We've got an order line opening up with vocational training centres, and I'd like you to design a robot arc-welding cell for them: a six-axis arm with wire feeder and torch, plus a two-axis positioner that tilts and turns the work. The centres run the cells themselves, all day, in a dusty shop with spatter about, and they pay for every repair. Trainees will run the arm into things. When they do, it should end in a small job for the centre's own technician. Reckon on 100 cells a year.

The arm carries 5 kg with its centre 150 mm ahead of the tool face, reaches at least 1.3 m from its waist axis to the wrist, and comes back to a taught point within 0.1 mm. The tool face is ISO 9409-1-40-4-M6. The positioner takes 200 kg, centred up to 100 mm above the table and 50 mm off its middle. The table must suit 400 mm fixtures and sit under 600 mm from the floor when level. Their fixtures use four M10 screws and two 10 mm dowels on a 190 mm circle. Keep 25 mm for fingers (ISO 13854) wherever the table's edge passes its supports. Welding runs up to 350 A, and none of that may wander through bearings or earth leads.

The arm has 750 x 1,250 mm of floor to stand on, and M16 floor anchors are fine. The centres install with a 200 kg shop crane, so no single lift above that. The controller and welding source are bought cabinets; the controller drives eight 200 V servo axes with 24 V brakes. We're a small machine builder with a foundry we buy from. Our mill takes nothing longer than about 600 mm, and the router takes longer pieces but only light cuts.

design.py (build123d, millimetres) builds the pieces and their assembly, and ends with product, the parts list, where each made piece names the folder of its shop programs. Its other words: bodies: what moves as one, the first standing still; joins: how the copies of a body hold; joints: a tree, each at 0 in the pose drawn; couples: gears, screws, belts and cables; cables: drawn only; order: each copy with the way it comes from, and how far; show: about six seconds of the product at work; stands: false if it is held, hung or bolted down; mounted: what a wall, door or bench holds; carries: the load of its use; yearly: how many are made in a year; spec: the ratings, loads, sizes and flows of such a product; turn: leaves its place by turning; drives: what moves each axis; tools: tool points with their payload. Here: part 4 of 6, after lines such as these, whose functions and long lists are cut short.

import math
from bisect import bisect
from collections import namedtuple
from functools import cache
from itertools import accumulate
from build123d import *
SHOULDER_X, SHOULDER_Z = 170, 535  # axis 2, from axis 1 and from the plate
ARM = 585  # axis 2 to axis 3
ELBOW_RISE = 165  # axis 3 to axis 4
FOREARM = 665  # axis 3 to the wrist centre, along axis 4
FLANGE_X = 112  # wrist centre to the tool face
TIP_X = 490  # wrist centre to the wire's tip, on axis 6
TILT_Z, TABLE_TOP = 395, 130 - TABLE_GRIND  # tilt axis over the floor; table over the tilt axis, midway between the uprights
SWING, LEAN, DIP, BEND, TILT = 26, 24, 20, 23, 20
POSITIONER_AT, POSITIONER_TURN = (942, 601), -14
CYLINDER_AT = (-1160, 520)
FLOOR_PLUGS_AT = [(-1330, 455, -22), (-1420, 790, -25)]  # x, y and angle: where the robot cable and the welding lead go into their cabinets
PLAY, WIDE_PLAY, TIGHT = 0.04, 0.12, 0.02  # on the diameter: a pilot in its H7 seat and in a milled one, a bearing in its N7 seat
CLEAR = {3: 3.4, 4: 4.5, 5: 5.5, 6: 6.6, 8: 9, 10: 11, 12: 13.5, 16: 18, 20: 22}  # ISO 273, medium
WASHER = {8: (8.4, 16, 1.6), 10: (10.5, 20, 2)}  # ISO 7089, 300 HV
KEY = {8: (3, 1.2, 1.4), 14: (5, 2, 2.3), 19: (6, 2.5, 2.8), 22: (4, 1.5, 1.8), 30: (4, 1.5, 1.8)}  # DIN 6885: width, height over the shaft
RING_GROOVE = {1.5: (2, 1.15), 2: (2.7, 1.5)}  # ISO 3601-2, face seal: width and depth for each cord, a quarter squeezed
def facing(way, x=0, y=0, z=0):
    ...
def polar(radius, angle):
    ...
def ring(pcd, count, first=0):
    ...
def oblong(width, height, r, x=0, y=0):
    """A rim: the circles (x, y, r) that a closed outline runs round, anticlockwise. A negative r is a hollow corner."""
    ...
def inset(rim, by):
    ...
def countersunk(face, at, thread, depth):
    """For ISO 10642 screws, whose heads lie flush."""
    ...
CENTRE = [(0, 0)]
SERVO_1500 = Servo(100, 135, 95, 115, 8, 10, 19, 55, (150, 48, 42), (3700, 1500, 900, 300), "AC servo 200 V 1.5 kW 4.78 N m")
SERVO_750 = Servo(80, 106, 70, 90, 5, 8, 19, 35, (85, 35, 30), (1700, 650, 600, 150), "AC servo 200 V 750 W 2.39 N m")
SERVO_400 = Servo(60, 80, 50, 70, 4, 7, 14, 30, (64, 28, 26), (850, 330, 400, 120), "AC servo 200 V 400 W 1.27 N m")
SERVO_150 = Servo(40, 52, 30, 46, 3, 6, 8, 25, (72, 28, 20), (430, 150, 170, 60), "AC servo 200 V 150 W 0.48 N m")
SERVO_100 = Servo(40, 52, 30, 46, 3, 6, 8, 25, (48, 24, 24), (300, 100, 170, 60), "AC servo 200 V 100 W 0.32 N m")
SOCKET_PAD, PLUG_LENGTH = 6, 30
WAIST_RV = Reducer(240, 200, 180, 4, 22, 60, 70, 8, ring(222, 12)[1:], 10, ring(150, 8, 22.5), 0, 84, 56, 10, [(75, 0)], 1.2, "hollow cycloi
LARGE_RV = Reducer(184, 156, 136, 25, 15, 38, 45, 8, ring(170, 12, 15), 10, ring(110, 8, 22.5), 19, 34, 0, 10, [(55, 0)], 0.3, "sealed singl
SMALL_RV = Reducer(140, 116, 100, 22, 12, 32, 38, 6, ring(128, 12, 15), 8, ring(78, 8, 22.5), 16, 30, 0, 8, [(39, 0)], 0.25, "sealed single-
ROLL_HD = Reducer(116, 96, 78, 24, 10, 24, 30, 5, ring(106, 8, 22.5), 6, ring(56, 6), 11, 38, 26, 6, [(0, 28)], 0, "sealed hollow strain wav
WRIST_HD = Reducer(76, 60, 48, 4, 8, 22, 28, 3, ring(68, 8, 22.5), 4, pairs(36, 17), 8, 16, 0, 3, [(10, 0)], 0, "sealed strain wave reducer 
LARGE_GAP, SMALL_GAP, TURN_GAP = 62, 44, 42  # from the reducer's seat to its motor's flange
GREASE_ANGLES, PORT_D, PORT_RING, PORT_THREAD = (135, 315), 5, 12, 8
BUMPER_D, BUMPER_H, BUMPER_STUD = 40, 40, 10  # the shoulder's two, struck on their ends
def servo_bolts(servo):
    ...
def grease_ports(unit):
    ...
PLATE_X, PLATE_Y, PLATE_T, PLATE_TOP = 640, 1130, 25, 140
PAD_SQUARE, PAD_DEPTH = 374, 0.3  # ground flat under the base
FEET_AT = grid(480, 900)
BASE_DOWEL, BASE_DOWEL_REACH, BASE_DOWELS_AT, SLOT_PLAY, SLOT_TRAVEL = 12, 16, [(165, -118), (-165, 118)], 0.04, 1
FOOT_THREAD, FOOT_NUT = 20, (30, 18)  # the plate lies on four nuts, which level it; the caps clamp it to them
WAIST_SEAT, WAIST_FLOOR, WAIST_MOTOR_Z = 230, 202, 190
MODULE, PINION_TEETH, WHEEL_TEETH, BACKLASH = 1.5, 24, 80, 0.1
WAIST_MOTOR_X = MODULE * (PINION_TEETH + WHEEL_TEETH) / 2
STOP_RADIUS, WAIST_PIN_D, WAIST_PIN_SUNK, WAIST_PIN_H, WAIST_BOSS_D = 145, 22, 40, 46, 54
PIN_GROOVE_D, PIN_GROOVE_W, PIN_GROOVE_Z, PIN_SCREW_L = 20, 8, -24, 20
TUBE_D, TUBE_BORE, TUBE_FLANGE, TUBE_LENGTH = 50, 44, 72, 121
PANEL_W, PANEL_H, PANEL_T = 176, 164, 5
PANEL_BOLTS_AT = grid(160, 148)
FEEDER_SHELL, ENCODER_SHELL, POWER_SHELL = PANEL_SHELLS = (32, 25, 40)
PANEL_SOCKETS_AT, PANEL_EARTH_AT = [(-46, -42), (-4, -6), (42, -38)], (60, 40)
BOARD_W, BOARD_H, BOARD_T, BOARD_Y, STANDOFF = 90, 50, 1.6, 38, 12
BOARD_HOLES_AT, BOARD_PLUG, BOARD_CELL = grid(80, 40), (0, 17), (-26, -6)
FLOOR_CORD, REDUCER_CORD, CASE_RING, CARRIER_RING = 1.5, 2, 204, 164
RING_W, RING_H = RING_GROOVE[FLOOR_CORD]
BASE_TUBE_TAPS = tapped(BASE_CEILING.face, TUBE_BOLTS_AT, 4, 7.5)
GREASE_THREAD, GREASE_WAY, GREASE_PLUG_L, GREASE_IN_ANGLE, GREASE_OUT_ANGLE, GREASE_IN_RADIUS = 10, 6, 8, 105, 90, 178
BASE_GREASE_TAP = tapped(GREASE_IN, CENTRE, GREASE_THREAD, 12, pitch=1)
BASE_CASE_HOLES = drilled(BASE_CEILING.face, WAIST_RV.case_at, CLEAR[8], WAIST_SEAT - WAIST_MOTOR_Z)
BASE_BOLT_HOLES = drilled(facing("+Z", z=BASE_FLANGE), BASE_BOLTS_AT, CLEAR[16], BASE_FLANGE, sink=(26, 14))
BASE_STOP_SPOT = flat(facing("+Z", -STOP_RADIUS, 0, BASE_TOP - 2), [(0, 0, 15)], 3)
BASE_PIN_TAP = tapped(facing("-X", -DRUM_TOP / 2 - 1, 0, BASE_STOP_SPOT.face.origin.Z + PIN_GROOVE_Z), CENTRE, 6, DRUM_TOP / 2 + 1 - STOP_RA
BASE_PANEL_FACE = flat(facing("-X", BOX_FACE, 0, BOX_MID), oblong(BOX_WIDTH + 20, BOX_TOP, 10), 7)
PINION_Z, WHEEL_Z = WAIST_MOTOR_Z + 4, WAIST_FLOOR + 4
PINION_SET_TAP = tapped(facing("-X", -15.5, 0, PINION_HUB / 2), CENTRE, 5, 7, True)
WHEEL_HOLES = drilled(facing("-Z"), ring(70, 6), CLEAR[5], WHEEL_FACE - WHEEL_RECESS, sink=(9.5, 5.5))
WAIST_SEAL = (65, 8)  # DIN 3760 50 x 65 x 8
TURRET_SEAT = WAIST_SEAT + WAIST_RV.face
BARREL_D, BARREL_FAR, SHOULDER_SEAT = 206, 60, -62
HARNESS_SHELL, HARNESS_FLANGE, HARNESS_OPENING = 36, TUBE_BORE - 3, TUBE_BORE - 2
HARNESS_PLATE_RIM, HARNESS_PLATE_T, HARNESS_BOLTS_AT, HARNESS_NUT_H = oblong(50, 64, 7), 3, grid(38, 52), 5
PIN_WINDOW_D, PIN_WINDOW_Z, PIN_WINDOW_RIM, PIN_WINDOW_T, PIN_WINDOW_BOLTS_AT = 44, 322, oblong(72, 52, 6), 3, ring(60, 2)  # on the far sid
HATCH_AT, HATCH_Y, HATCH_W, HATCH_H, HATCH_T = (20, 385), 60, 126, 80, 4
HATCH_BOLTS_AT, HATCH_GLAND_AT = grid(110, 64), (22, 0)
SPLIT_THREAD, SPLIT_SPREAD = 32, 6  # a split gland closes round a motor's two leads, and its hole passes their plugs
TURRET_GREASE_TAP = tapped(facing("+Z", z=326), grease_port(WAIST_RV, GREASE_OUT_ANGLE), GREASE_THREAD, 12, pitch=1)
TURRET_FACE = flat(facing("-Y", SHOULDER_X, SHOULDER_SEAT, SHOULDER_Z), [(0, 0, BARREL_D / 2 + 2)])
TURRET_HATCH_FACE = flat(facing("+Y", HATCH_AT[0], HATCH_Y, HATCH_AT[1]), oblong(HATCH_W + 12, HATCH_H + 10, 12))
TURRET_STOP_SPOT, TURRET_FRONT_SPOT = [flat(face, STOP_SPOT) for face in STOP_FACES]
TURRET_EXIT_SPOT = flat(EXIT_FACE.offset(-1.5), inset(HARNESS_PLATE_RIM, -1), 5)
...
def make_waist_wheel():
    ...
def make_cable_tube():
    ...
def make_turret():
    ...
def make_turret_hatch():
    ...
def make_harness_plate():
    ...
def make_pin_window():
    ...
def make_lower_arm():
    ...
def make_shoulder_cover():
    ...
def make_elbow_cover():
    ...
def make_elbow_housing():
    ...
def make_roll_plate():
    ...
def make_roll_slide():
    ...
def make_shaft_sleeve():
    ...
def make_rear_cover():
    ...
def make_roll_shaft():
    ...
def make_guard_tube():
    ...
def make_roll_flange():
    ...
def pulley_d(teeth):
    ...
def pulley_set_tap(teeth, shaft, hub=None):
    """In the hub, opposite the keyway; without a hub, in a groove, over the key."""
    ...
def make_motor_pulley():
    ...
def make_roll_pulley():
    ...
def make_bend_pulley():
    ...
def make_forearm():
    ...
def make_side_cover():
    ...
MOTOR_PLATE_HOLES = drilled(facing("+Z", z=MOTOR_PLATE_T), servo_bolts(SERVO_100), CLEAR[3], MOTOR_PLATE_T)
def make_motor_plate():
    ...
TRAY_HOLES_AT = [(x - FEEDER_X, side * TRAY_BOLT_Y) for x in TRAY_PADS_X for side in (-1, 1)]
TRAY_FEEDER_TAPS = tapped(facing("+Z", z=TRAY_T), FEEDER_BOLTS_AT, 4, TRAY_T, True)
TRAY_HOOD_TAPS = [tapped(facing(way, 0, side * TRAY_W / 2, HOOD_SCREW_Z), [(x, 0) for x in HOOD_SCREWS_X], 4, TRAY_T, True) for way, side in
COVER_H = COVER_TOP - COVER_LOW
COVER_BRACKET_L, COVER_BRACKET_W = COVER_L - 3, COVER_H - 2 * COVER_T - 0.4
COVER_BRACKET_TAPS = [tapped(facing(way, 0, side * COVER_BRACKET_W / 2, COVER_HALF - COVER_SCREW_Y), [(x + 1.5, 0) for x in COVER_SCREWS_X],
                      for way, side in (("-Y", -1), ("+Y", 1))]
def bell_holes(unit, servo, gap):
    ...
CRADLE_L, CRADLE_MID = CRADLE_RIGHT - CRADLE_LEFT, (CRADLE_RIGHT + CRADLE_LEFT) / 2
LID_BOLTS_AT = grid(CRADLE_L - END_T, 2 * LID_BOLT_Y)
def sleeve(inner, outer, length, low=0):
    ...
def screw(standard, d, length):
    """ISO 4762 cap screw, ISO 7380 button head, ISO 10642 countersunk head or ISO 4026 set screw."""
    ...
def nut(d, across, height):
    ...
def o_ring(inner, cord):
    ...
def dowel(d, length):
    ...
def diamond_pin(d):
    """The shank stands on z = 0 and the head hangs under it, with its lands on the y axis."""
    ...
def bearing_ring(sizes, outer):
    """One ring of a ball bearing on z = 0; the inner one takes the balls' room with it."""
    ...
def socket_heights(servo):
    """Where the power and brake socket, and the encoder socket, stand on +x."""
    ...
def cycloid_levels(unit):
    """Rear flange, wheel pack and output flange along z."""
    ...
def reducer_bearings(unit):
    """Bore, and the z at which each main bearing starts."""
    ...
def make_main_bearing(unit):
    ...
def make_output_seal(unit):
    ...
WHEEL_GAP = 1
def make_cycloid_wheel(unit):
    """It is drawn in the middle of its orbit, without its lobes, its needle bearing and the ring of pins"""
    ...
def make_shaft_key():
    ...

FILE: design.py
def belt(teeth, centres):
    """Round a motor pulley at the origin and a driven pulley on +x; its teeth aren't drawn"""
    rim = [(0, 0, pulley_d(MOTOR_TEETH) / 2), (centres, 0, pulley_d(teeth) / 2)]
    return plate(inset(rim, -BELT_BACK), BELT_WIDTH, [rim])


def make_waist_seal():
    outside, width = WAIST_SEAL
    return turned([(TUBE_D - 0.3, 0), (54, 0), (54, width - 2), (outside - 4, width - 2), (outside - 4, 0), (outside + 0.1, 0), (outside + 0.1, width, 0.5), (TUBE_D - 0.3, width)])


def make_bumper(d, height, stud=8):
    return turned([(0, -BUMPER_STUD), (stud, -BUMPER_STUD, 0.6), (stud, 0), (d, 0), (d, height, 2), (0, height)])


def make_grease_plug(d):
    return screw("ISO4026", d, GREASE_PLUG_L)


def make_split_gland():
    """Its two halves and their insert are drawn as one"""
    with BuildPart() as gland:
        with BuildSketch():
            RegularPolygon(18, 6, major_radius=False)
        extrude(amount=16)
        rod(SPLIT_THREAD, -10, 0)
        bore(8.2, -10, 16, [(SPLIT_SPREAD, 0)])
        bore(6.2, -10, 16, [(-SPLIT_SPREAD, 0)])
    return gland.part


def make_junction_socket():
    with BuildPart() as socket:
        extrude(Pos(0, 0, -12) * outline(JUNCTION_RIM), 20, dir=(0, 0, 1))
        extrude(outline(oblong(60, 14, 3)), 2, dir=(0, 0, 1))
        add([Pos(x, 0, 2) * make_junction_plug(code, 0.1) for x, code in zip(JUNCTION_WAYS_X, JUNCTION_CODES)], mode=Mode.SUBTRACT)
        bore(CLEAR[3], 0, 2, ROLL_PLATE_JUNCTION_TAPS.at)
    return socket.part


def make_junction_plug(code, play=0):
    """One corner is cut off as its key, and a slot takes the rib of its own way; it passes the guard tube."""
    width, depth, height = JUNCTION_PLUG
    with BuildPart() as plug:
        Box(width + play, depth + play, height, align=(Align.CENTER, Align.CENTER, Align.MIN))
        chamfer(plug.edges().filter_by(Axis.Z).sort_by_distance((width, depth, 0))[0], 2)
        with Locations((code, -depth / 2)):
            Box(JUNCTION_RIB[0] - play, 2 * JUNCTION_RIB[1] - play, JUNCTION_RIB[2], align=(Align.CENTER, Align.CENTER, Align.MIN), mode=Mode.SUBTRACT)
    return plug.part


def make_wrist_socket():
    """On the short leads of the flange motor; it passes the trunnion's bore, and a nut holds it in the drum's floor."""
    return turned([(0, -WRIST_SOCKET_BACK), (20, -WRIST_SOCKET_BACK, 1), (20, 0), (WRIST_SOCKET_THREAD, 0), (WRIST_SOCKET_THREAD, WRIST_PLUG_Z + 8, 0.5), (0, WRIST_PLUG_Z + 8)])


def make_wrist_plug():
    """Its leads leave at the side; its coupling nut and contacts aren't drawn"""
    return turned([(WRIST_SOCKET_THREAD, 0), (WRIST_PLUG_D, 0, 0.5), (WRIST_PLUG_D, 16, 1), (0, 16), (0, 8), (WRIST_SOCKET_THREAD, 8)])


def make_loop_clamp():
    """The origin is the middle of the loop. Its two jaws are drawn as one"""
    length, width, height = LOOP_CLAMP
    with BuildPart() as clamp:
        with Locations(((LOOP_SCREW_R + LOOP_R) / 2, 0)):
            Box(length, width, height, align=(Align.CENTER, Align.CENTER, Align.MIN))
        for z in LOOP_LEADS_Z:
            bar(LEAD_D, (LOOP_R, -width, z), (LOOP_R, width, z), Mode.SUBTRACT)
        bore(CLEAR[3], 0, height, [(LOOP_SCREW_R, 0)])
    return clamp.part


GAS_HOSE, WELDING_LEAD, RETURN_LEAD, LEAD_CLAMP_H, LEAD_CLAMP_SPREAD = 12, 13, 10, 27, 10  # the leads have 50 and 25 mm2


def make_lead_clamp():
    """DIN 3015-3; its two halves and their cover plate are drawn as one"""
    with BuildPart() as clamp:
        Box(38, 30, LEAD_CLAMP_H, align=(Align.CENTER, Align.CENTER, Align.MIN))
        for side, d in ((-1, GAS_HOSE), (1, WELDING_LEAD)):
            bar(d, (side * LEAD_CLAMP_SPREAD, -15, LEAD_CLAMP_H / 2), (side * LEAD_CLAMP_SPREAD, 15, LEAD_CLAMP_H / 2), Mode.SUBTRACT)
        bore(CLEAR[6], 0, LEAD_CLAMP_H)
    return clamp.part


def make_gland():
    with BuildPart() as gland:
        revolve(half_section([(0, -8), (16, -8), (16, 0), (15.2, 0), (15.2, 5.5), (21.2, 5.5), (21.2, 19), (20, 21), (15.2, 25), (0, 25)]), Axis.Z)
        with BuildSketch():
            RegularPolygon(9.5, 6, major_radius=False)
        extrude(amount=3.5)
        bore(9, -8, 25)
    return gland.part


CONDUIT_D, FITTING_L, ELBOW_KNEE, ELBOW_SPOUT, ELBOW_ANGLE, ELBOW_TURN = 30, 30, 22, 34, 45, -90
HOLDER_SEAT = Plane((0, 0, ARM_INNER - ARM_WALL - HOLDER_Y), x_dir=(1, 0, 0), z_dir=(0, *polar(1, HOLDER_LEAN)))  # across the conduit; z runs out of the tunnel


def make_conduit_holder():
    """An open ring that the conduit snaps into, on a foot that is screwed down first."""
    with BuildPart() as holder:
        Box(24, 16, HOLDER_SEAT.origin.Z, align=(Align.CENTER, Align.CENTER, Align.MIN))
        add(HOLDER_SEAT * sleeve(CONDUIT_D, CONDUIT_D + 6, 12, -6))
        bar(CONDUIT_D + 0.4, HOLDER_SEAT.from_local_coords((0, 0, -50)), HOLDER_SEAT.from_local_coords((0, 0, 30)), Mode.SUBTRACT)
        with Locations(HOLDER_SEAT.origin):
            Box(CONDUIT_D - 6, 60, 30, align=(Align.CENTER, Align.CENTER, Align.MIN), mode=Mode.SUBTRACT)
        bore(CLEAR[5], 0, HOLDER_FOOT)
        bore(10, HOLDER_FOOT, HOLDER_SEAT.origin.Z)
    return holder.part


def make_conduit_fitting():
    return turned([(24, -11), (32, -11, 0.5), (32, 0), (42, 0), (42, 7), (38, 8), (38, FITTING_L, 2), (24, FITTING_L)])


def elbow_spout():
    across, up = polar(1, 90 - ELBOW_ANGLE)
    return Vector(across * ELBOW_SPOUT, 0, ELBOW_KNEE + up * ELBOW_SPOUT), Vector(across, 0, up)


CONDUIT_ELBOW_HOLES = countersunk(facing("+Z", z=CONDUIT_FLANGE_T), CONDUIT_BOLTS_AT, 4, CONDUIT_FLANGE_T)


def make_conduit_elbow():
    """Its two halves are drawn as one"""
    tip, _ = elbow_spout()
    with BuildPart() as elbow:
        extrude(outline(CONDUIT_FLANGE), CONDUIT_FLANGE_T, dir=(0, 0, 1))
        rod(CONDUIT_OPENING - 0.4, -9, 0)
        rod(38, 0, ELBOW_KNEE)
        with Locations((0, 0, ELBOW_KNEE)):
            Sphere(19.5)
        bar(37, (0, 0, ELBOW_KNEE), tip)
        bore(26, -9, ELBOW_KNEE + 4)
        bar(24, (0, 0, ELBOW_KNEE), tip, Mode.SUBTRACT)
        machine(CONDUIT_ELBOW_HOLES)
    return elbow.part


SOCKET_FRONT, SOCKET_BACK, CELL_PLUG_L, CELL_PLUG_D, WELDING_PLUG_D = 18, 18, 48, POWER_SHELL + 10, 35
HARNESS_PLUG_L = 56  # where the arm's harness is plugged to the turret's


def round_socket(shell, outside):
    """Seven of its pins are drawn"""
    with BuildPart() as socket:
        revolve(half_section([(0, -SOCKET_BACK), *outside, (shell - 4, SOCKET_FRONT), (shell - 4, 6), (0, 6)]), Axis.Z)
        rod(4, 6, 13, [(0, shell / 2 - 8)])  # key
        rod(2, 6, 13, [*ring(shell - 16, 6), *CENTRE])
    return socket.part


def make_panel_socket(shell):
    return round_socket(shell, [(shell, -SOCKET_BACK, 0.5), (shell, 0), (shell + 9, 0), (shell + 9, 4), (shell + 4, 4), (shell + 4, SOCKET_FRONT, 0.5)])


def make_harness_socket():
    """It goes into its plate from behind."""
    return round_socket(HARNESS_SHELL, [(32, -SOCKET_BACK, 0.5), (32, -4), (HARNESS_FLANGE, -4, 1), (HARNESS_FLANGE, 0), (HARNESS_SHELL, 0), (HARNESS_SHELL, SOCKET_FRONT, 0.5)])


def make_welding_socket():
    """EN 60974-12, size 35-50: a brass socket for a 13 mm pin, in an insulating body."""
    return turned([(0, -SOCKET_BACK), (32, -SOCKET_BACK, 0.5), (32, 0), (41, 0), (41, 10, 1), (13, 10, 0.5), (13, -12), (0, -12)])


def make_welding_plug():
    return turned([(0, -20), (13, -20, 1), (13, 0), (WELDING_PLUG_D, 0, 1), (WELDING_PLUG_D, 30), (20, CELL_PLUG_L), (0, CELL_PLUG_L)])


def make_socket_nut(shell, height=6):
    with BuildPart() as nut:
        with BuildSketch():
            RegularPolygon(shell / 2 + 3, 6, major_radius=False, rotation=30)
            Circle(shell / 2, mode=Mode.SUBTRACT)
        extrude(amount=height)
    return nut.part


def round_plug(shell, neck, tail, length):
    return turned([(shell - 10, -10), (shell - 4, -10, 0.5), (shell - 4, 0), (shell + 10, 0, 1), (shell + 10, 12), (neck, 14), (neck, length - 14), (tail, length), (0, length), (0, 0), (shell - 10, 0)])


def make_cell_plug():
    return round_plug(POWER_SHELL, POWER_SHELL + 2, 20, CELL_PLUG_L)


def make_harness_plug():
    return round_plug(HARNESS_SHELL, CONDUIT_D + 8, CONDUIT_D + 4, HARNESS_PLUG_L)


def make_standoff():
    return sleeve(3, 4.2, STANDOFF)


SENSOR_BOLT_SINK, SENSOR_SOCKET = 9, (SENSOR_D / 2 + 6, 46)


def make_collision_sensor():
    with BuildPart() as sensor:
        revolve(half_section([(0, -4), (25 - PLAY, -4, 0.5), (25 - PLAY, 0), (SENSOR_D, 0, 1), (SENSOR_D, 8), (SENSOR_D - 2, 9), (SENSOR_D - 2, 11), (SENSOR_D, 12), (SENSOR_D, SENSOR_L, 3),
                              (SENSOR_STUB_D - PLAY, SENSOR_L), (SENSOR_STUB_D - PLAY, SENSOR_L + SENSOR_STUB, 0.5), (0, SENSOR_L + SENSOR_STUB)]), Axis.Z)
        bar(10, (0, 0, SENSOR_SOCKET[1]), (0, *SENSOR_SOCKET))
        bore(CLEAR[6], 0, SENSOR_L, TOOL_BOLTS_AT)
        bore(11, SENSOR_L - SENSOR_BOLT_SINK - 2, SENSOR_L, TOOL_BOLTS_AT)
        bore(6.1, 0, 7, TOOL_PIN_AT)
        bore(5, SENSOR_L + 4, SENSOR_L + SENSOR_STUB, BRACKET_HOLES.at)
    return sensor.part


TORCH_L = NECK_START - TORCH_TAIL


def make_torch_body():
    grip, (width, height, _) = CLAMP_X - TORCH_TAIL, KEY[TORCH_SHANK]
    with BuildPart() as body:
        revolve(half_section([(5, 0), (24, 0), (30, 14), (30, grip, 1), (TORCH_SHANK - 0.02, grip), (TORCH_SHANK - 0.02, grip + CLAMP_L + 1), (20, grip + CLAMP_L + 1), (20, TORCH_L, 0.5),
                              (5, TORCH_L)]), Axis.Z)
        with Locations((TORCH_SHANK / 2, 0, grip)):
            Box(2 * height, width, CLAMP_L - 2, align=(Align.CENTER, Align.CENTER, Align.MIN))
    return body.part


NECK_LEG = math.hypot(TIP_X - NECK_KNEE, TORCH_Z)
NOZZLE_BACK = NOZZLE_L + 12  # from the wire's tip


def make_swan_neck():
    """With its union nut; x runs from the torch body's front."""
    knee, way = Vector(NECK_KNEE - NECK_START, 0, 0), Vector(math.cos(math.radians(NECK_ANGLE)), 0, -math.sin(math.radians(NECK_ANGLE)))
    with BuildPart() as neck:
        with BuildLine() as path:
            FilletPolyline((0, 0, 0), knee, knee + way * (NECK_LEG - NOZZLE_BACK + 14), radius=70)
        with BuildSketch(Plane.YZ):
            Circle(NECK_D / 2)
            Circle(2.5, mode=Mode.SUBTRACT)
        sweep(path=path.line)
        add(facing("+X") * turned([(20, -7), (27, -7, 1), (27, 8), (18, 14), (8, 14), (8, 0), (20, 0)]))
    return neck.part


def make_gas_nozzle():
    return turned([(NECK_D, 0), (18, 0, 1), (18, 34), (14, NOZZLE_L), (11, NOZZLE_L), (14, 32), (14, 14), (NECK_D, 14)])


def make_contact_tip():
    """With the diffuser, whose four holes let the gas out into the nozzle."""
    with BuildPart() as tip:
        revolve(half_section([(3.2, 8), (5, 8), (5, 14), (8, 14), (8, 44), (4, NOZZLE_L - 1), (1.2, NOZZLE_L - 1), (1.2, 25), (3.2, 22)]), Axis.Z)
        for x, y in ((5, 0), (0, 5)):
            bar(2, (-x, -y, 19), (x, y, 19), Mode.SUBTRACT)
    return tip.part


FEED_ROLL_Z = WIRE_Z - TRAY_T - ROLL_D / 2 - 0.5
FEEDER_NOSE, FEEDER_GAS_Y = HOOD_L / 2 + 6, HOOD_W / 2 + 14
FEEDER_SOCKET_Y = (36, HOOD_W / 2 + 6)


def make_feeder():
    """Foot, gear block, motor, gas valve, pressure roll, wire inlet, current bar and torch socket; z = 0 on the tray."""
    z = WIRE_Z - TRAY_T
    with BuildLine() as inlet:
        FilletPolyline((INLET_X, FEEDER_GAS_Y, z), (INLET_X, WIRE_Y, z), (-20, WIRE_Y, z), radius=INLET_BEND)
    guide, liner = (Solid.sweep(facing("-Y", INLET_X, FEEDER_GAS_Y, z) * outline([(0, 0, r)]), inlet.wire()) for r in (6, 1.5))
    with BuildPart() as feeder:
        with BuildSketch():
            RectangleRounded(168, 100, 6)
        extrude(amount=4)
        with Locations((0, 6, 38)):
            Box(100, 20, 68)
        with Locations(*[(side * 38, WIRE_Y, 30) for side in (-1, 1)]):
            Box(24, 20, 52)
        bar(54, (12, 16, 34), (12, 56, 34))
        with Locations((GAS_X + 8, 26, z - 9)):
            Box(30, 22, 56)
        bar(12, (GAS_X, 30, z), (GAS_X, FEEDER_GAS_Y, z))
        bar(12, (CURRENT_X, WIRE_Y, z), (CURRENT_X, FEEDER_SOCKET_Y[1] - 22, z))
        bar(ROLL_D - 2, (0, WIRE_Y - 6, z + ROLL_D / 2 - 0.5), (0, 0, z + ROLL_D / 2 - 0.5))
        add(guide)
        bar(34, (48, WIRE_Y, z), (FEEDER_NOSE, WIRE_Y, z))
        add(liner, mode=Mode.SUBTRACT)
        bar(3, (20, WIRE_Y, z), (FEEDER_NOSE, WIRE_Y, z), Mode.SUBTRACT)
        bar(10.08, (0, -5, FEED_ROLL_Z), (0, 14.05, FEED_ROLL_Z), Mode.SUBTRACT)
        bar(18, (0, 6, FEED_ROLL_Z), (0, 10.05, FEED_ROLL_Z), Mode.SUBTRACT)
        bore(CLEAR[4], 0, 4, FEEDER_BOLTS_AT)
    return feeder.part


def make_feeder_socket():
    """EN 60974-12, size 35-50, on the end of the current bar; z = 0 is its mouth."""
    length = FEEDER_SOCKET_Y[1] - FEEDER_SOCKET_Y[0]
    return turned([(12, -length), (FEEDER_SOCKET_D, -length), (FEEDER_SOCKET_D, 0, 1), (13, 0, 0.5), (13, -22), (12, -22)])


def make_feed_roll():
    """On its shaft; z = 0 is the wire's groove."""
    return turned([(0, -6), (ROLL_D, -6, 0.5), (ROLL_D, -0.6), (ROLL_D - 1.2, 0), (ROLL_D, 0.6), (ROLL_D, 6, 0.5), (10, 6), (10, 6.05 - WIRE_Y), (17, 6.05 - WIRE_Y), (17, 10 - WIRE_Y),
                   (10, 10 - WIRE_Y), (10, 14 - WIRE_Y), (0, 14 - WIRE_Y)])


def make_current_shoe():
    return plate(oblong(SHOE_W, SHOE_W, SHOE_CORNER), SHOE_H)


def make_earth_lug():
    with BuildPart() as lug:
        with BuildSketch():
            add(outline([(0, 0, 5), (0, 9, 3)]))
            Circle(2.7, mode=Mode.SUBTRACT)
        extrude(amount=1)
        bar(5, (0, 9, 2.5), (0, 18, 2.5))
    return lug.part


def make_workpiece():
    """A practice piece: flanged pipe with a dished end and a flanged branch."""
    branch = WORK_H - 120
    with BuildPart() as work:
        add(cast_round([(0, 0), (WORK_FLANGE, 0), (WORK_FLANGE, WORK_FLANGE_T, 2), (WORK_D, WORK_FLANGE_T, 14), (WORK_D, WORK_H, WORK_D / 2 - 2), (0, WORK_H)]))
        bar(56, (0, 0, branch), (82, 0, branch))
        bar(120, (80, 0, branch), (92, 0, branch))
        add(cast_round([(0, 0), (WORK_D - 8, 0), (WORK_D - 8, WORK_H - 4, WORK_D / 2 - 6), (0, WORK_H - 4)]), mode=Mode.SUBTRACT)
        bar(48, (0, 0, branch), (92, 0, branch), Mode.SUBTRACT)
        bore(CLEAR[10], 0, WORK_FLANGE_T, ring(WORK_PCD, 4, 45))
        bore(17.5, WORK_FLANGE_T - 9, WORK_FLANGE_T, ring(WORK_PCD, 4, 45))
        bore(WORK_DOWEL + PLAY, 0, WORK_DOWEL_L - WORK_DOWEL_SUNK + 2, ring(WORK_PCD, 2, 90))
    return work.part


CYLINDER_D, CYLINDER_H = 224, 1150


def make_gas_cylinder():
    with BuildPart() as cylinder:
        add(cast_round([(0, 0), (CYLINDER_D, 0, 8), (CYLINDER_D, CYLINDER_H - 35, 62), (96, CYLINDER_H - 22, 10), (96, CYLINDER_H, 5), (0, CYLINDER_H)]))
        bore(28, CYLINDER_H - 24, CYLINDER_H)
    return cylinder.part


REGULATOR_OUT = (-112, 0, 52)


def make_regulator():
    """Cylinder valve with hand wheel, regulator and two gauges."""
    with BuildPart() as regulator:
        revolve(half_section([(0, -20), (28, -20), (28, 0), (40, 0), (40, 72, 3), (14, 72), (14, 88), (62, 88, 3), (62, 104, 4), (0, 104)]), Axis.Z)
        bar(24, (0, 0, 52), (-50, 0, 52))
        bar(12, (0, 0, 52), REGULATOR_OUT)
        bar(52, (-62, -26, 52), (-62, 22, 52))
        for x, z in ((-84, 96), (-42, 100)):
            bar(10, (-62, -8, 52), (x, -8, z))
            bar(40, (x, -20, z), (x, 2, z))
    return regulator.part


# ================================================================ where the links stand
def on(frame, way, x=0, y=0, z=0):
    return frame * facing(way, x, y, z).location


def up(z):
    return Pos(0, 0, z)


FLIP = Rot(180, 0, 0)
FLOOR, BASE = Location(), up(PLATE_TOP - PAD_DEPTH)
WAIST = BASE * Rot(0, 0, SWING)
SHOULDER = WAIST * Pos(SHOULDER_X, 0, SHOULDER_Z) * Rot(0, -LEAN, 0)
ELBOW = SHOULDER * up(ARM) * Rot(0, LEAN + DIP, 0)
ROLL = ELBOW * up(ELBOW_RISE)
WRIST = ROLL * Pos(FOREARM, 0, 0) * Rot(0, BEND, 0)
FRAME = Pos(*POSITIONER_AT) * Rot(0, 0, POSITIONER_TURN)
CRADLE = FRAME * up(TILT_Z) * Rot(TILT, 0, 0)
TABLE_HUB, TABLE = CRADLE * up(TURN_OUT), CRADLE * up(TABLE_TOP - TABLE_T)
WORK = TABLE * up(TABLE_T) * Rot(0, 0, 45)
REAR = ELBOW * HOUSING_REAR_FACE.face.location
TRAY = ELBOW * Pos(FEEDER_X, 0, TRAY_Z)
FEEDER = TRAY * up(TRAY_T)
GAS = Pos(*CYLINDER_AT) * Rot(0, 0, SWING)

# Reducers: each case is clocked with the link that carries it, each output with the link that it is bolted to.
WAIST_CASE, WAIST_OUTPUT = BASE * up(WAIST_SEAT), WAIST * up(WAIST_SEAT)
SHOULDER_CASE, SHOULDER_OUTPUT = WAIST * TURRET_FACE.face.location, on(SHOULDER, "-Y", y=SHOULDER_SEAT)
ELBOW_CASE, ELBOW_OUTPUT = ELBOW * HOUSING_FACE.face.location, on(SHOULDER, "-Y", y=ELBOW_SEAT, z=ARM)
ROLL_CASE = on(ROLL, "+X", ROLL_SEAT)
BEND_CASE, BEND_OUTPUT = on(ROLL, "-Y", FOREARM, CHEEK_FACE + WRIST_HD.thick), on(WRIST, "-Y", y=CHEEK_FACE + WRIST_HD.thick)
FLANGE_CASE = on(WRIST, "+X", WRIST_FRONT + ADAPTER_T)
TILT_CASE, TILT_OUTPUT = on(FRAME, "-X", TILT_SEAT, 0, TILT_Z), on(CRADLE, "-X", TILT_SEAT)
TURN_CASE = CRADLE * up(TURN_SEAT)
WAIST_MOTOR = BASE * Pos(WAIST_MOTOR_X, 0, WAIST_MOTOR_Z) * Rot(0, 0, -90)
WAIST_ROTOR = WAIST_MOTOR * Rot(0, 0, 180 / PINION_TEETH)
SHOULDER_MOTOR = SHOULDER_CASE * up(-LARGE_GAP) * Rot(0, 0, -90)
ELBOW_MOTOR = ELBOW_CASE * up(-SMALL_GAP)
ROLL_MOTOR = REAR * Pos(0, -ROLL_OFFSET, ROLL_MOTOR_Z)
MOTOR_PLATE = on(ROLL, "+Y", BEND_MOTOR_X, CHEEK_FACE)
BEND_MOTOR = MOTOR_PLATE * Rot(0, 0, 180)
FLANGE_MOTOR = on(WRIST, "+X", WRIST_FRONT) * Rot(0, 0, 180)
TILT_MOTOR = TILT_CASE * up(-LARGE_GAP) * Rot(0, 0, -90)
TURN_MOTOR = TURN_CASE * up(-TURN_GAP) * Rot(0, 0, 180)
TILT_BELL, TURN_BELL = TILT_CASE * up(-LARGE_RV.back) * FLIP, TURN_CASE * up(-SMALL_RV.back) * FLIP
PLUGGED = [(WAIST_MOTOR, SERVO_750), (SHOULDER_MOTOR, SERVO_1500), (ELBOW_MOTOR, SERVO_750), (TILT_MOTOR, SERVO_1500), (TURN_MOTOR, SERVO_400)]
PLUGS = {name: [on(motor, "+X", servo.frame / 2 + SOCKET_PAD, 0, socket_heights(servo)[k]) for motor, servo in PLUGGED] for k, name in enumerate(("Motor plug", "Encoder plug"))}

PINION = WAIST_ROTOR * up(PINION_Z - WAIST_MOTOR_Z)
MOTOR_PULLEYS = [ROLL_MOTOR * up(ROLL_PULLEY_Z - PULLEY_FLANGE - ROLL_MOTOR_Z), BEND_MOTOR * up(BEND_PULLEY_Y - PULLEY_FLANGE - CHEEK_FACE)]
ROLL_PULLEY = REAR * up(ROLL_PULLEY_Z + PULLEY_W) * Rot(0, 180, 0)
BEND_PULLEY = on(ROLL, "-Y", FOREARM, BEND_PULLEY_Y + PULLEY_W)
BELT_Z = (PULLEY_FLANGE + PULLEY_W - BELT_WIDTH) / 2
PANELS = [BASE * BASE_PANEL_FACE.face.location, on(FRAME, "-X", -SPAN - UPRIGHT_W, 0, POSITIONER_PANEL_Z)]
SOCKETS = [panel * Pos(x, y, PANEL_T) for panel in PANELS for x, y in PANEL_SOCKETS_AT]
BOARDS = [panel * Pos(0, BOARD_Y, PANEL_T - STANDOFF) * FLIP for panel in PANELS]
HATCH = WAIST * TURRET_HATCH_FACE.face.location
SPLIT_GLANDS = [HATCH * Pos(*HATCH_GLAND_AT, HATCH_T), ELBOW * HOUSING_LEAD_FACE.face.location]
GLANDS = [ELBOW * HOUSING_GLAND_SPOT.face.location, FEEDER * Pos(*TRAY_LEAD_AT)]
EARTHS = [panel * Pos(*PANEL_EARTH_AT) * FLIP for panel in PANELS]
ROLL_EARTH = REAR * Pos(*ROLL_PLATE_EARTH_TAP.at[0], ROLL_PLATE_T) * Rot(0, 0, 180)
JUNCTION = REAR * ROLL_PLATE_WINDOW.face.location
JUNCTION_WAYS = [JUNCTION * Pos(x, 0, 2) for x in JUNCTION_WAYS_X]
LEAD_CLAMP = ELBOW * HOUSING_CLAMP_FACE.face.location
HARNESS, PIN_WINDOW = WAIST * TURRET_EXIT_SPOT.face.location, WAIST * TURRET_WINDOW_FACE.face.location
HOLDERS = [on(SHOULDER, "-Y", 0, ARM_INNER - ARM_WALL, z) * Rot(0, 0, turn) for z, turn in zip(HOLDERS_Z, (180, 0))]
BUMPERS = [WAIST * spot.face.location for spot in (TURRET_STOP_SPOT, TURRET_FRONT_SPOT)]
ELBOW_BUMPERS = [SHOULDER * tap.face.location for tap in ARM_BUMPER_TAPS]
BEND_BUMPERS = [ROLL * spot.face.location for spot in FOREARM_BUMPER_SPOTS]
DUCT_FITTINGS = [on(FRAME, "+X", -SPAN, 0, DUCT_Z), on(FRAME, "-X", SPAN, 0, DUCT_Z)]
CONDUIT_ELBOW = ELBOW * HOUSING_CONDUIT_SPOT.face.location * Rot(0, 0, ELBOW_TURN)
SHOULDER_FLOOR, ELBOW_FLOOR = SHOULDER * ARM_SHOULDER_FLOOR.face.location, SHOULDER * ARM_ELBOW_FLOOR.face.location
ROLL_FLANGE = on(ROLL, "+X", ROLL_OUT)
SIDES = [ROLL * side.face.location for side in FOREARM_SIDES]
TRUNNION = WRIST * WRIST_NEAR.location
DRUM = TRUNNION * TRUNNION_HOLES.face.location * Rot(0, 0, DRUM_ANGLE)
LOOP_CLAMPS = [SIDES[0] * Pos(LOOP_CLAMP_X, 0) * Rot(0, 0, -90), DRUM * up(DRUM_FLOOR)]
ADAPTER = WRIST * WRIST_FACE.location
NOSE_CAP, TOOL, SENSOR = FLANGE_CASE * up(WRIST_HD.thick), FLANGE_CASE * up(WRIST_HD.face), on(WRIST, "+X", FLANGE_X)
TORCH = on(WRIST, "+X", TORCH_TAIL, 0, TORCH_Z)
NOZZLE = WRIST * Pos(TIP_X, 0, 0) * Rot(0, 90 + NECK_ANGLE, 0) * up(-NOZZLE_BACK)
FEED_ROLL = on(FEEDER, "+Y", 0, WIRE_Y, FEED_ROLL_Z)
FEEDER_SOCKET = on(FEEDER, "+Y", CURRENT_X, FEEDER_SOCKET_Y[1], WIRE_Z - TRAY_T)
UPRIGHTS = (-SPAN - UPRIGHT_W, SPAN)
IDLER, IDLER_COVER = on(FRAME, "-X", -SPAN - INNER_T, 0, TILT_Z), on(FRAME, "-X", -SPAN - UPRIGHT_W, 0, TILT_Z)
HUB, PIN = on(CRADLE, "+X", CRADLE_RIGHT), on(CRADLE, "-X", CRADLE_LEFT)
LID = on(CRADLE, "-Z", CRADLE_MID, 0, CRADLE_LOW)
SHOE_HOLDER = CRADLE * Pos(SHOE_X, 0, CRADLE_TOP)
SHOES = [CRADLE * Pos(SHOE_X, y, TABLE_SOLE_Z - SHOE_H) for y in SHOES_Y]

UNDER_HUB, TABLE_COVER = TABLE_HUB * FLIP, TABLE * up(TABLE_T + TABLE_RECESS.floor)
TABLE_STACK = [0, *accumulate((BUSH_FLANGE_T, TABLE_WASHER[2], SPRING_WASHER[2]))]  # under the hub: bush, washer, spring washer, screw
COVER_BRACKET = on(FRAME, "-Y", SPAN + UPRIGHT_W + COVER_BRACKET_L / 2, COVER_HALF, COVER_LOW + COVER_H / 2)
FLOOR_PLUGS = [Pos(x, y, d / 2) * Rot(0, 0, turn) * Rot(0, 90, 0) for (x, y, turn), d in zip(FLOOR_PLUGS_AT, (CELL_PLUG_D, WELDING_PLUG_D))]


def spots(frame, at, z=0):
    return [frame * Pos(x, y, z) for x, y in at]


def heads(frame, holes, rise=0):
    """Where the screws of a hole pattern bear: in its counterbores, or on a part of that thickness."""
    return spots(frame * holes.face.location, holes.at, rise - (holes.sink[1] if holes.sink else 0))


def case_heads(case, unit):
    return spots(case, unit.case_at, unit.thick)


def motor_heads(motor, servo):
    return spots(motor * FLIP, servo_bolts(servo), servo.flange)


def radial(frame, at, z):
    """On the face at that height, with x along the radius."""
    return frame * Pos(*at, z) * Rot(0, 0, math.degrees(math.atan2(at[1], at[0])))


def dowels(unit, *outputs, beyond=()):
    """The heads stand in the reducers' outputs; those beyond point away from the reducer."""
    places = [radial(output, unit.pin_at[0], unit.face) for output in outputs] + [radial(output, unit.pin_at[0], unit.face) * FLIP for output in beyond]
    return copies_at(places, diamond_pin(unit.pin))


PORT_RINGS = [place for output, unit in ((SHOULDER_OUTPUT, LARGE_RV), (ELBOW_OUTPUT, SMALL_RV), (TILT_OUTPUT, LARGE_RV), (TURN_CASE, SMALL_RV))
              for place in spots(output, grease_ports(unit), unit.face - RING_H / 2)]
PORT_PLUGS = [place for frame, ports, rise in ((SHOULDER, ARM_OUTLETS, -2), (HUB, HUB_PORTS, -1), (TABLE_HUB, [TABLE_HUB_PORTS], 0), (ELBOW, [HOUSING_SUMP_TAP], 0))
              for port in ports for place in heads(frame, port, rise)]
CAP, BUTTON, SUNK, SET = "ISO4762", "ISO7380", "ISO10642", "ISO4026"
# Cap screws are of class 12.9. All screws but those of the earth lugs go in with medium threadlocker.
# On washers in aluminium, M10 is tightened to 55 N m and M8 to 28 N m; the table's screws, which squeeze laminate, to 15 N m.
SCREWS = {  # name: standard, thread, length, body, places
    "Base bolt": (CAP, 16, 35, "floor", heads(BASE, BASE_BOLT_HOLES)),
    "Waist case screw": (CAP, 8, 55, "floor", heads(BASE, BASE_CASE_HOLES)),
    "Waist output screw": (CAP, 10, 75, "turret", spots(WAIST_OUTPUT * FLIP, WAIST_RV.out_at, -cycloid_levels(WAIST_RV)[0] - 10.5)),
    "Waist wheel screw": (CAP, 5, 16, "waist input", heads(BASE * up(WHEEL_Z), WHEEL_HOLES)),
    "Pinion set screw": (SET, 5, 6, "waist rotor", heads(PINION, PINION_SET_TAP)),
    "Waist motor screw": (CAP, 5, 14, "floor", motor_heads(WAIST_MOTOR, SERVO_750)),
    "Tube screw": (CAP, 4, 10, "floor", heads(BASE, BASE_TUBE_TAPS, 4)),
    "Stop pin screw": (SET, 6, PIN_SCREW_L, "floor", [on(BASE, "-X", -STOP_RADIUS - PIN_GROOVE_D / 2 - PIN_SCREW_L, 0, BASE_PIN_TAP.face.origin.Z)]),
    "Panel screw": (CAP, 5, 12, "floor", [place for panel in PANELS for place in spots(panel, PANEL_BOLTS_AT, PANEL_T)]),
    "Earth screw": (CAP, 5, 6, "floor", [earth * up(1) for earth in EARTHS]),
    "Board screw": (CAP, 3, 10, "floor", [place for board in BOARDS for place in spots(board, BOARD_HOLES_AT, BOARD_T)]),
    "Shoulder case screw": (CAP, 8, 30, "turret", case_heads(SHOULDER_CASE, LARGE_RV)),
    "Shoulder motor screw": (CAP, 8, 25, "turret", motor_heads(SHOULDER_MOTOR, SERVO_1500)),
    "Hatch screw": (CAP, 5, 12, "turret", spots(HATCH, HATCH_BOLTS_AT, HATCH_T)),
    "Harness plate screw": (CAP, 4, 10, "turret", spots(HARNESS, HARNESS_BOLTS_AT, HARNESS_PLATE_T)),
    "Pin window screw": (BUTTON, 4, 10, "turret", spots(PIN_WINDOW, PIN_WINDOW_BOLTS_AT, PIN_WINDOW_T)),
    "Shoulder output screw": (CAP, 10, 30, "lower arm", heads(SHOULDER, ARM_SHOULDER_HOLES, WASHER[10][2])),
    "Elbow output screw": (CAP, 8, 30, "lower arm", heads(SHOULDER, ARM_ELBOW_HOLES, WASHER[8][2])),
    "Hub cover screw": (BUTTON, 4, 10, "lower arm", heads(SHOULDER, ARM_SHOULDER_TAPS, HUB_COVER_T) + heads(SHOULDER, ARM_ELBOW_TAPS, HUB_COVER_T)),
    "Holder screw": (CAP, 5, 12, "lower arm", [holder * up(HOLDER_FOOT) for holder in HOLDERS]),
    "Grease port screw": (BUTTON, 10, 16, "lower arm", heads(SHOULDER, ARM_SHOULDER_PORT, HUB_COVER_T) + heads(SHOULDER, ARM_ELBOW_PORT, HUB_COVER_T)),
    "Elbow case screw": (CAP, 6, 25, "elbow housing", case_heads(ELBOW_CASE, SMALL_RV)),
    "Elbow motor screw": (CAP, 5, 20, "elbow housing", motor_heads(ELBOW_MOTOR, SERVO_750)),
    "Roll case screw": (CAP, 5, 20, "elbow housing", case_heads(ROLL_CASE, ROLL_HD)),
    "Roll motor screw": (SUNK, 3, 10, "elbow housing", heads(ROLL_MOTOR, SLIDE_MOTOR_HOLES)),
    "Roll slide screw": (CAP, 4, 16, "elbow housing", heads(ROLL_MOTOR, SLIDE_TAPS, ROLL_PLATE_T + 2)),
    "Conduit elbow screw": (SUNK, 4, 12, "elbow housing", heads(CONDUIT_ELBOW, CONDUIT_ELBOW_HOLES)),
    "Roll earth screw": (CAP, 5, 12, "elbow housing", [ROLL_EARTH * up(1)]),
    "Junction screw": (CAP, 3, 10, "elbow housing", heads(REAR, ROLL_PLATE_JUNCTION_TAPS, 2)),
    "Lead clamp screw": (CAP, 6, 40, "elbow housing", [LEAD_CLAMP * up(LEAD_CLAMP_H)]),
    "Roll plate screw": (CAP, 5, 22, "elbow housing", heads(REAR, ROLL_PLATE_HOLES)),
    "Rear cover screw": (CAP, 5, 22, "elbow housing", heads(REAR * up(ROLL_PLATE_T), REAR_COVER_HOLES)),
    "Roll motor set screw": (SET, 3, 6, "roll rotor", heads(MOTOR_PULLEYS[0], pulley_set_tap(MOTOR_TEETH, SERVO_150.shaft, MOTOR_HUB))),
    "Roll pulley set screw": (SET, 4, 6, "roll input", heads(ROLL_PULLEY, pulley_set_tap(ROLL_TEETH, ROLL_BEARING[0], ROLL_HUB), SHAFT_FLAT.floor)),
    "Roll output screw": (CAP, 6, 20, "forearm", heads(ROLL_FLANGE, ROLL_FLANGE_HOLES)),
    "Forearm screw": (CAP, 6, 25, "forearm", heads(ROLL_FLANGE, ROLL_FLANGE_TAPS, FOREARM_FLANGE_T)),
    "Bend case screw": (CAP, 3, 14, "forearm", heads(ROLL, FOREARM_BEND_TAPS, WRIST_HD.thick)),
    "Bend motor screw": (CAP, 3, 10, "forearm", heads(MOTOR_PLATE, MOTOR_PLATE_HOLES)),
    "Motor plate screw": (CAP, 4, 12, "forearm", heads(ROLL, FOREARM_MOTOR_TAPS, MOTOR_PLATE_T)),
    "Bend motor set screw": (SET, 3, 6, "bend rotor", heads(MOTOR_PULLEYS[1], pulley_set_tap(MOTOR_TEETH, SERVO_100.shaft, MOTOR_HUB))),
    "Bend pulley set screw": (SET, 3, 6, "bend input", [on(BEND_PULLEY, "+X", 4 + KEY[8][1] + 6, 0, PULLEY_W / 2)]),
    "Side cover screw": (CAP, 4, 25, "forearm", [place for side in SIDES for place in heads(side, SIDE_COVER_HOLES)]),
    "Bend output screw": (CAP, 4, 14, "wrist", heads(WRIST, WRIST_OUT_HOLES)),
    "Trunnion screw": (CAP, 3, 25, "wrist", heads(TRUNNION, TRUNNION_HOLES)),
    "Drum screw": (CAP, 3, 10, "wrist", [DRUM * Pos(-LOOP_SCREW_R, 0, DRUM_FLOOR)]),
    "Drum clamp screw": (CAP, 3, 30, "wrist", [LOOP_CLAMPS[1] * Pos(LOOP_SCREW_R, 0, LOOP_CLAMP[2])]),
    "Loop clamp screw": (CAP, 3, 30, "forearm", [LOOP_CLAMPS[0] * Pos(LOOP_SCREW_R, 0, LOOP_CLAMP[2])]),
    "Flange motor screw": (CAP, 3, 12, "wrist", heads(ADAPTER, ADAPTER_MOTOR_HOLES)),
    "Nose screw": (CAP, 3, 35, "wrist", heads(NOSE_CAP, NOSE_CAP_HOLES)),
    "Tool flange screw": (CAP, 4, 14, "tool", heads(TOOL, TOOL_HOLES)),
    "Sensor screw": (CAP, 6, 60, "tool", spots(SENSOR, TOOL_BOLTS_AT, SENSOR_L - SENSOR_BOLT_SINK - 2)),
    "Bracket screw": (CAP, 5, 25, "tool", spots(on(WRIST, "+X", BRACKET_X + BRACKET_T), BRACKET_HOLES.at)),
    "Torch clamp screw": (CAP, 5, 25, "tool", heads(WRIST, BRACKET_CLAMP_HOLE)),
    "Tray screw": (CAP, 6, 12, "elbow housing", spots(TRAY, TRAY_HOLES_AT, TRAY_T)),
    "Feeder screw": (CAP, 4, 8, "elbow housing", heads(TRAY, TRAY_FEEDER_TAPS, 4)),
    "Hood screw": (BUTTON, 4, 6, "elbow housing", [place for taps in TRAY_HOOD_TAPS for place in heads(TRAY, taps, HOOD_T + 0.2)]),
    "Tilt case screw": (CAP, 8, 30, "floor", case_heads(TILT_CASE, LARGE_RV)),
    "Tilt bell screw": (CAP, 4, 45, "floor", heads(TILT_BELL, bell_holes(LARGE_RV, SERVO_1500, LARGE_GAP)[0])),
    "Tilt motor screw": (CAP, 8, 22, "floor", motor_heads(TILT_MOTOR, SERVO_1500)),
    "Idler screw": (CAP, 8, 45, "floor", heads(IDLER, IDLER_HOLES, RETAINER_T)),
    "Idler cover screw": (BUTTON, 5, 8, "floor", spots(IDLER_COVER, IDLER_COVER_AT, COVER_T)),
    "Drive cover screw": (BUTTON, 5, 8, "floor", [place for taps in COVER_BRACKET_TAPS for place in heads(COVER_BRACKET, taps, COVER_T + 0.2)]),
    "Tilt output screw": (CAP, 10, 35, "cradle", heads(HUB, HUB_HOLES, WASHER[10][2])),
    "Cradle screw": (CAP, 12, 35, "cradle", heads(HUB, HUB_TAPS, END_T)),
    "Pin screw": (CAP, 6, 22, "cradle", heads(PIN, PIN_HOLES)),
    "Turn case screw": (CAP, 6, 25, "cradle", case_heads(TURN_CASE, SMALL_RV)),
    "Turn bell screw": (CAP, 4, 30, "cradle", heads(TURN_BELL, bell_holes(SMALL_RV, SERVO_400, TURN_GAP)[0])),
    "Turn motor screw": (CAP, 4, 14, "cradle", motor_heads(TURN_MOTOR, SERVO_400)),
    "Shoe holder screw": (CAP, 6, 25, "cradle", heads(SHOE_HOLDER, SHOE_HOLDER_HOLES)),
    "Lid screw": (BUTTON, 5, 10, "cradle", spots(LID, LID_BOLTS_AT, CRADLE_LID_T)),
    "Table screw": (CAP, 8, 30, "table", spots(UNDER_HUB, TABLE_BOLTS_AT, TABLE_STACK[3])),
    "Table hub screw": (CAP, 8, 20, "table", heads(TABLE_HUB, TABLE_HUB_HOLES)),
    "Table cover screw": (BUTTON, 4, 10, "table", heads(TABLE_COVER, TABLE_COVER_HOLES)),
    "Work screw": (CAP, 10, 25, "table", heads(TABLE, TABLE_TAPS, WORK_FLANGE_T - 9)),
}


def screws(name):
    standard, d, length, _, places = SCREWS[name]
    return copies_at(places, screw(standard, d, length))


def copies_at(places, piece):
    return [place * piece for place in places]


def socket_nuts(k):
    return copies_at([socket * up(-PANEL_T - 6) for socket in SOCKETS[k::3]], make_socket_nut(PANEL_SHELLS[k]))


def bearings(unit, *cases):
    return copies_at([case * up(z) for case in cases for z in reducer_bearings(unit)[1]], make_main_bearing(unit))


def seals(unit, *cases):
    return copies_at([case * up(unit.front - 5) for case in cases], make_output_seal(unit))


def wheels(unit, *outputs):
    _, low, high = cycloid_levels(unit)
    return copies_at([output * up(z) for output in outputs for z in (low, (low + high + WHEEL_GAP) / 2)], make_cycloid_wheel(unit))


if __name__ == "__main__":
    assembly = Compound(children=[
        up(PLATE_TOP - PLATE_T) * make_floor_plate(),  # Floor plate-1
        *copies_at(spots(FLOOR, FEET_AT), make_foot()),  # Foot
        *copies_at(spots(up(PLATE_TOP - PLATE_T - FOOT_NUT[1]), FEET_AT), nut(FOOT_THREAD, *FOOT_NUT)),  # Levelling nut
        *copies_at(spots(up(PLATE_TOP), FEET_AT), make_foot_cap()),  # Foot cap
        *copies_at(spots(BASE, BASE_DOWELS_AT, -BASE_DOWEL_REACH), dowel(BASE_DOWEL, 30)),  # Base dowel
        BASE * make_base(),  # Base-1
        *copies_at(PANELS, make_connector_panel()),  # Connector panel
        SOCKETS[0] * make_panel_socket(FEEDER_SHELL),  # Feeder lead socket-1
        *copies_at(SOCKETS[1::3], make_panel_socket(ENCODER_SHELL)),  # Encoder socket
        *copies_at(SOCKETS[2::3], make_panel_socket(POWER_SHELL)),  # Power socket
        SOCKETS[3] * make_welding_socket(),  # Welding socket-1
        *socket_nuts(0),  # Socket nut
        *socket_nuts(1),  # Encoder socket nut
        *socket_nuts(2),  # Power socket nut
        SOCKETS[2] * up(SOCKET_FRONT) * make_cell_plug(),  # Supply plug-1
        FLOOR_PLUGS[0] * make_cell_plug(),  # Cabinet plug-1
        FLOOR_PLUGS[1] * make_welding_plug(),  # Welding plug-1
        *copies_at([place for board in BOARDS for place in spots(board, BOARD_HOLES_AT, -STANDOFF)], make_standoff()),  # Standoff
        *copies_at(BOARDS, make_battery_board()),  # Battery board
        *copies_at([*EARTHS, ROLL_EARTH], make_earth_lug()),  # Earth lug
        BASE * up(WAIST_MOTOR_Z) * make_cable_tube(),  # Cable tube-1
        PINION * make_waist_pinion(),  # Waist pinion-1
        BASE * up(WHEEL_Z) * make_waist_wheel(),  # Waist wheel-1
        WAIST * up(TURRET_SEAT) * make_waist_seal(),  # Waist seal-1
        WAIST_MOTOR * up(RING_H / 2) * o_ring(SERVO_750.pilot, FLOOR_CORD),  # Motor O-ring-1
        BASE * up(WAIST_MOTOR_Z + RING_H / 2) * o_ring(TUBE_D, FLOOR_CORD),  # Tube O-ring-1
        WAIST_CASE * up(RING_GROOVE[REDUCER_CORD][1] / 2) * o_ring(CASE_RING, REDUCER_CORD),  # Case O-ring-1
        WAIST * up(TURRET_SEAT - RING_GROOVE[REDUCER_CORD][1] / 2) * o_ring(CARRIER_RING, REDUCER_CORD),  # Carrier O-ring-1
        *copies_at(heads(BASE, BASE_GREASE_TAP, -2) + heads(WAIST, TURRET_GREASE_TAP, -2), make_grease_plug(GREASE_THREAD)),  # Grease plug
        *copies_at(PORT_PLUGS, make_grease_plug(PORT_THREAD)),  # Port plug
        *copies_at(PORT_RINGS, o_ring(PORT_RING, FLOOR_CORD)),  # Port O-ring
        BASE * BASE_STOP_SPOT.face.location * make_waist_stop_pin(),  # Waist stop pin-1
        PIN_WINDOW * make_pin_window(),  # Pin window-1
        *copies_at(BUMPERS, make_bumper(BUMPER_D, BUMPER_H)),  # Bumper
        *copies_at(ELBOW_BUMPERS, make_bumper(ELBOW_BUMPER, ELBOW_BUMPER)),  # Elbow bumper
        *copies_at(BEND_BUMPERS, make_bumper(BEND_BUMPER, BEND_BUMPER, BEND_BUMPER_THREAD)),  # Bend bumper
        WAIST * make_turret(),  # Turret-1
        HATCH * make_turret_hatch(),  # Turret hatch-1
        *copies_at(GLANDS, make_gland()),  # Gland
        *copies_at(SPLIT_GLANDS, make_split_gland()),  # Split gland
        HARNESS * make_harness_plate(),  # Harness plate-1
        HARNESS * make_harness_socket(),  # Harness socket-1
        HARNESS * up(HARNESS_PLATE_T) * make_socket_nut(HARNESS_SHELL, HARNESS_NUT_H),  # Harness socket nut-1
        HARNESS * up(SOCKET_FRONT) * make_harness_plug(),  # Harness plug-1
        *copies_at(DUCT_FITTINGS, make_conduit_fitting()),  # Conduit fitting
        SHOULDER * make_lower_arm(),  # Lower arm-1
        *copies_at(HOLDERS, make_conduit_holder()),  # Conduit holder
        *copies_at(heads(SHOULDER, ARM_SHOULDER_HOLES) + heads(HUB, HUB_HOLES), sleeve(*WASHER[10])),  # Large washer
        *copies_at(heads(SHOULDER, ARM_ELBOW_HOLES), sleeve(*WASHER[8])),  # Small washer
        *dowels(WAIST_RV, WAIST_OUTPUT),  # Waist dowel
        *dowels(LARGE_RV, SHOULDER_OUTPUT, TILT_OUTPUT, beyond=[TILT_OUTPUT * up(HUB_L)]),  # Large dowel
        *dowels(SMALL_RV, ELBOW_OUTPUT, TURN_CASE),  # Small dowel
        *dowels(ROLL_HD, ROLL_CASE),  # Roll dowel
        radial(ROLL_FLANGE, FOREARM_DOWEL_AT[0], ROLL_FLANGE_T) * FLIP * diamond_pin(ROLL_HD.pin),  # Forearm dowel-1
        *dowels(WRIST_HD, BEND_OUTPUT, FLANGE_CASE),  # Flexspline dowel
        SHOULDER_FLOOR * make_shoulder_cover(),  # Shoulder cover-1
        ELBOW_FLOOR * make_elbow_cover(),  # Elbow cover-1

        ELBOW * make_elbow_housing(),  # Elbow housing-1
        CONDUIT_ELBOW * make_conduit_elbow(),  # Conduit elbow-1
        LEAD_CLAMP * make_lead_clamp(),  # Lead clamp-1
        REAR * make_roll_plate(),  # Roll plate-1
        JUNCTION * make_junction_socket(),  # Junction socket-1
        JUNCTION_WAYS[0] * make_junction_plug(JUNCTION_CODES[0]),  # Junction plug-1
        JUNCTION_WAYS[1] * make_junction_plug(JUNCTION_CODES[1]),  # Flange junction plug-1
        JUNCTION_WAYS[2] * make_junction_plug(JUNCTION_CODES[2]),  # Bend junction plug-1
        ROLL_MOTOR * make_roll_slide(),  # Roll slide-1
        REAR * up(ROLL_BEARING_Z - SLEEVE_L) * make_shaft_sleeve(),  # Shaft sleeve-1
        REAR * up(ROLL_PLATE_T) * make_rear_cover(),  # Rear cover-1
        REAR * up(ROLL_BEARING_Z) * bearing_ring(ROLL_BEARING, True),  # Roll bearing outer-1
        REAR * up(ROLL_BEARING_Z) * bearing_ring(ROLL_BEARING, False),  # Roll bearing inner-1
        REAR * make_roll_shaft(),  # Roll shaft-1
        REAR * up(SHAFT_TAIL - GUARD_BEARING[2]) * bearing_ring(GUARD_BEARING, True),  # Guard bearing outer-1
        REAR * up(SHAFT_TAIL - GUARD_BEARING[2]) * bearing_ring(GUARD_BEARING, False),  # Guard bearing inner-1
        REAR * SHAFT_KEYWAY.face.location * up(SHAFT_KEYWAY.floor) * make_shaft_key(),  # Shaft key-1
        *copies_at(MOTOR_PULLEYS, make_motor_pulley()),  # Motor pulley
        ROLL_PULLEY * make_roll_pulley(),  # Roll pulley-1
        MOTOR_PULLEYS[0] * up(BELT_Z) * Rot(0, 0, 90) * belt(ROLL_TEETH, ROLL_OFFSET),  # Roll belt-1
        on(ROLL, "+X", GUARD_TAIL) * make_guard_tube(),  # Guard tube-1
        ROLL_FLANGE * make_roll_flange(),  # Roll flange-1
        ROLL * make_forearm(),  # Forearm-1
        *copies_at(SIDES, make_side_cover()),  # Side cover
        MOTOR_PLATE * make_motor_plate(),  # Motor plate-1
        BEND_PULLEY * make_bend_pulley(),  # Bend pulley-1
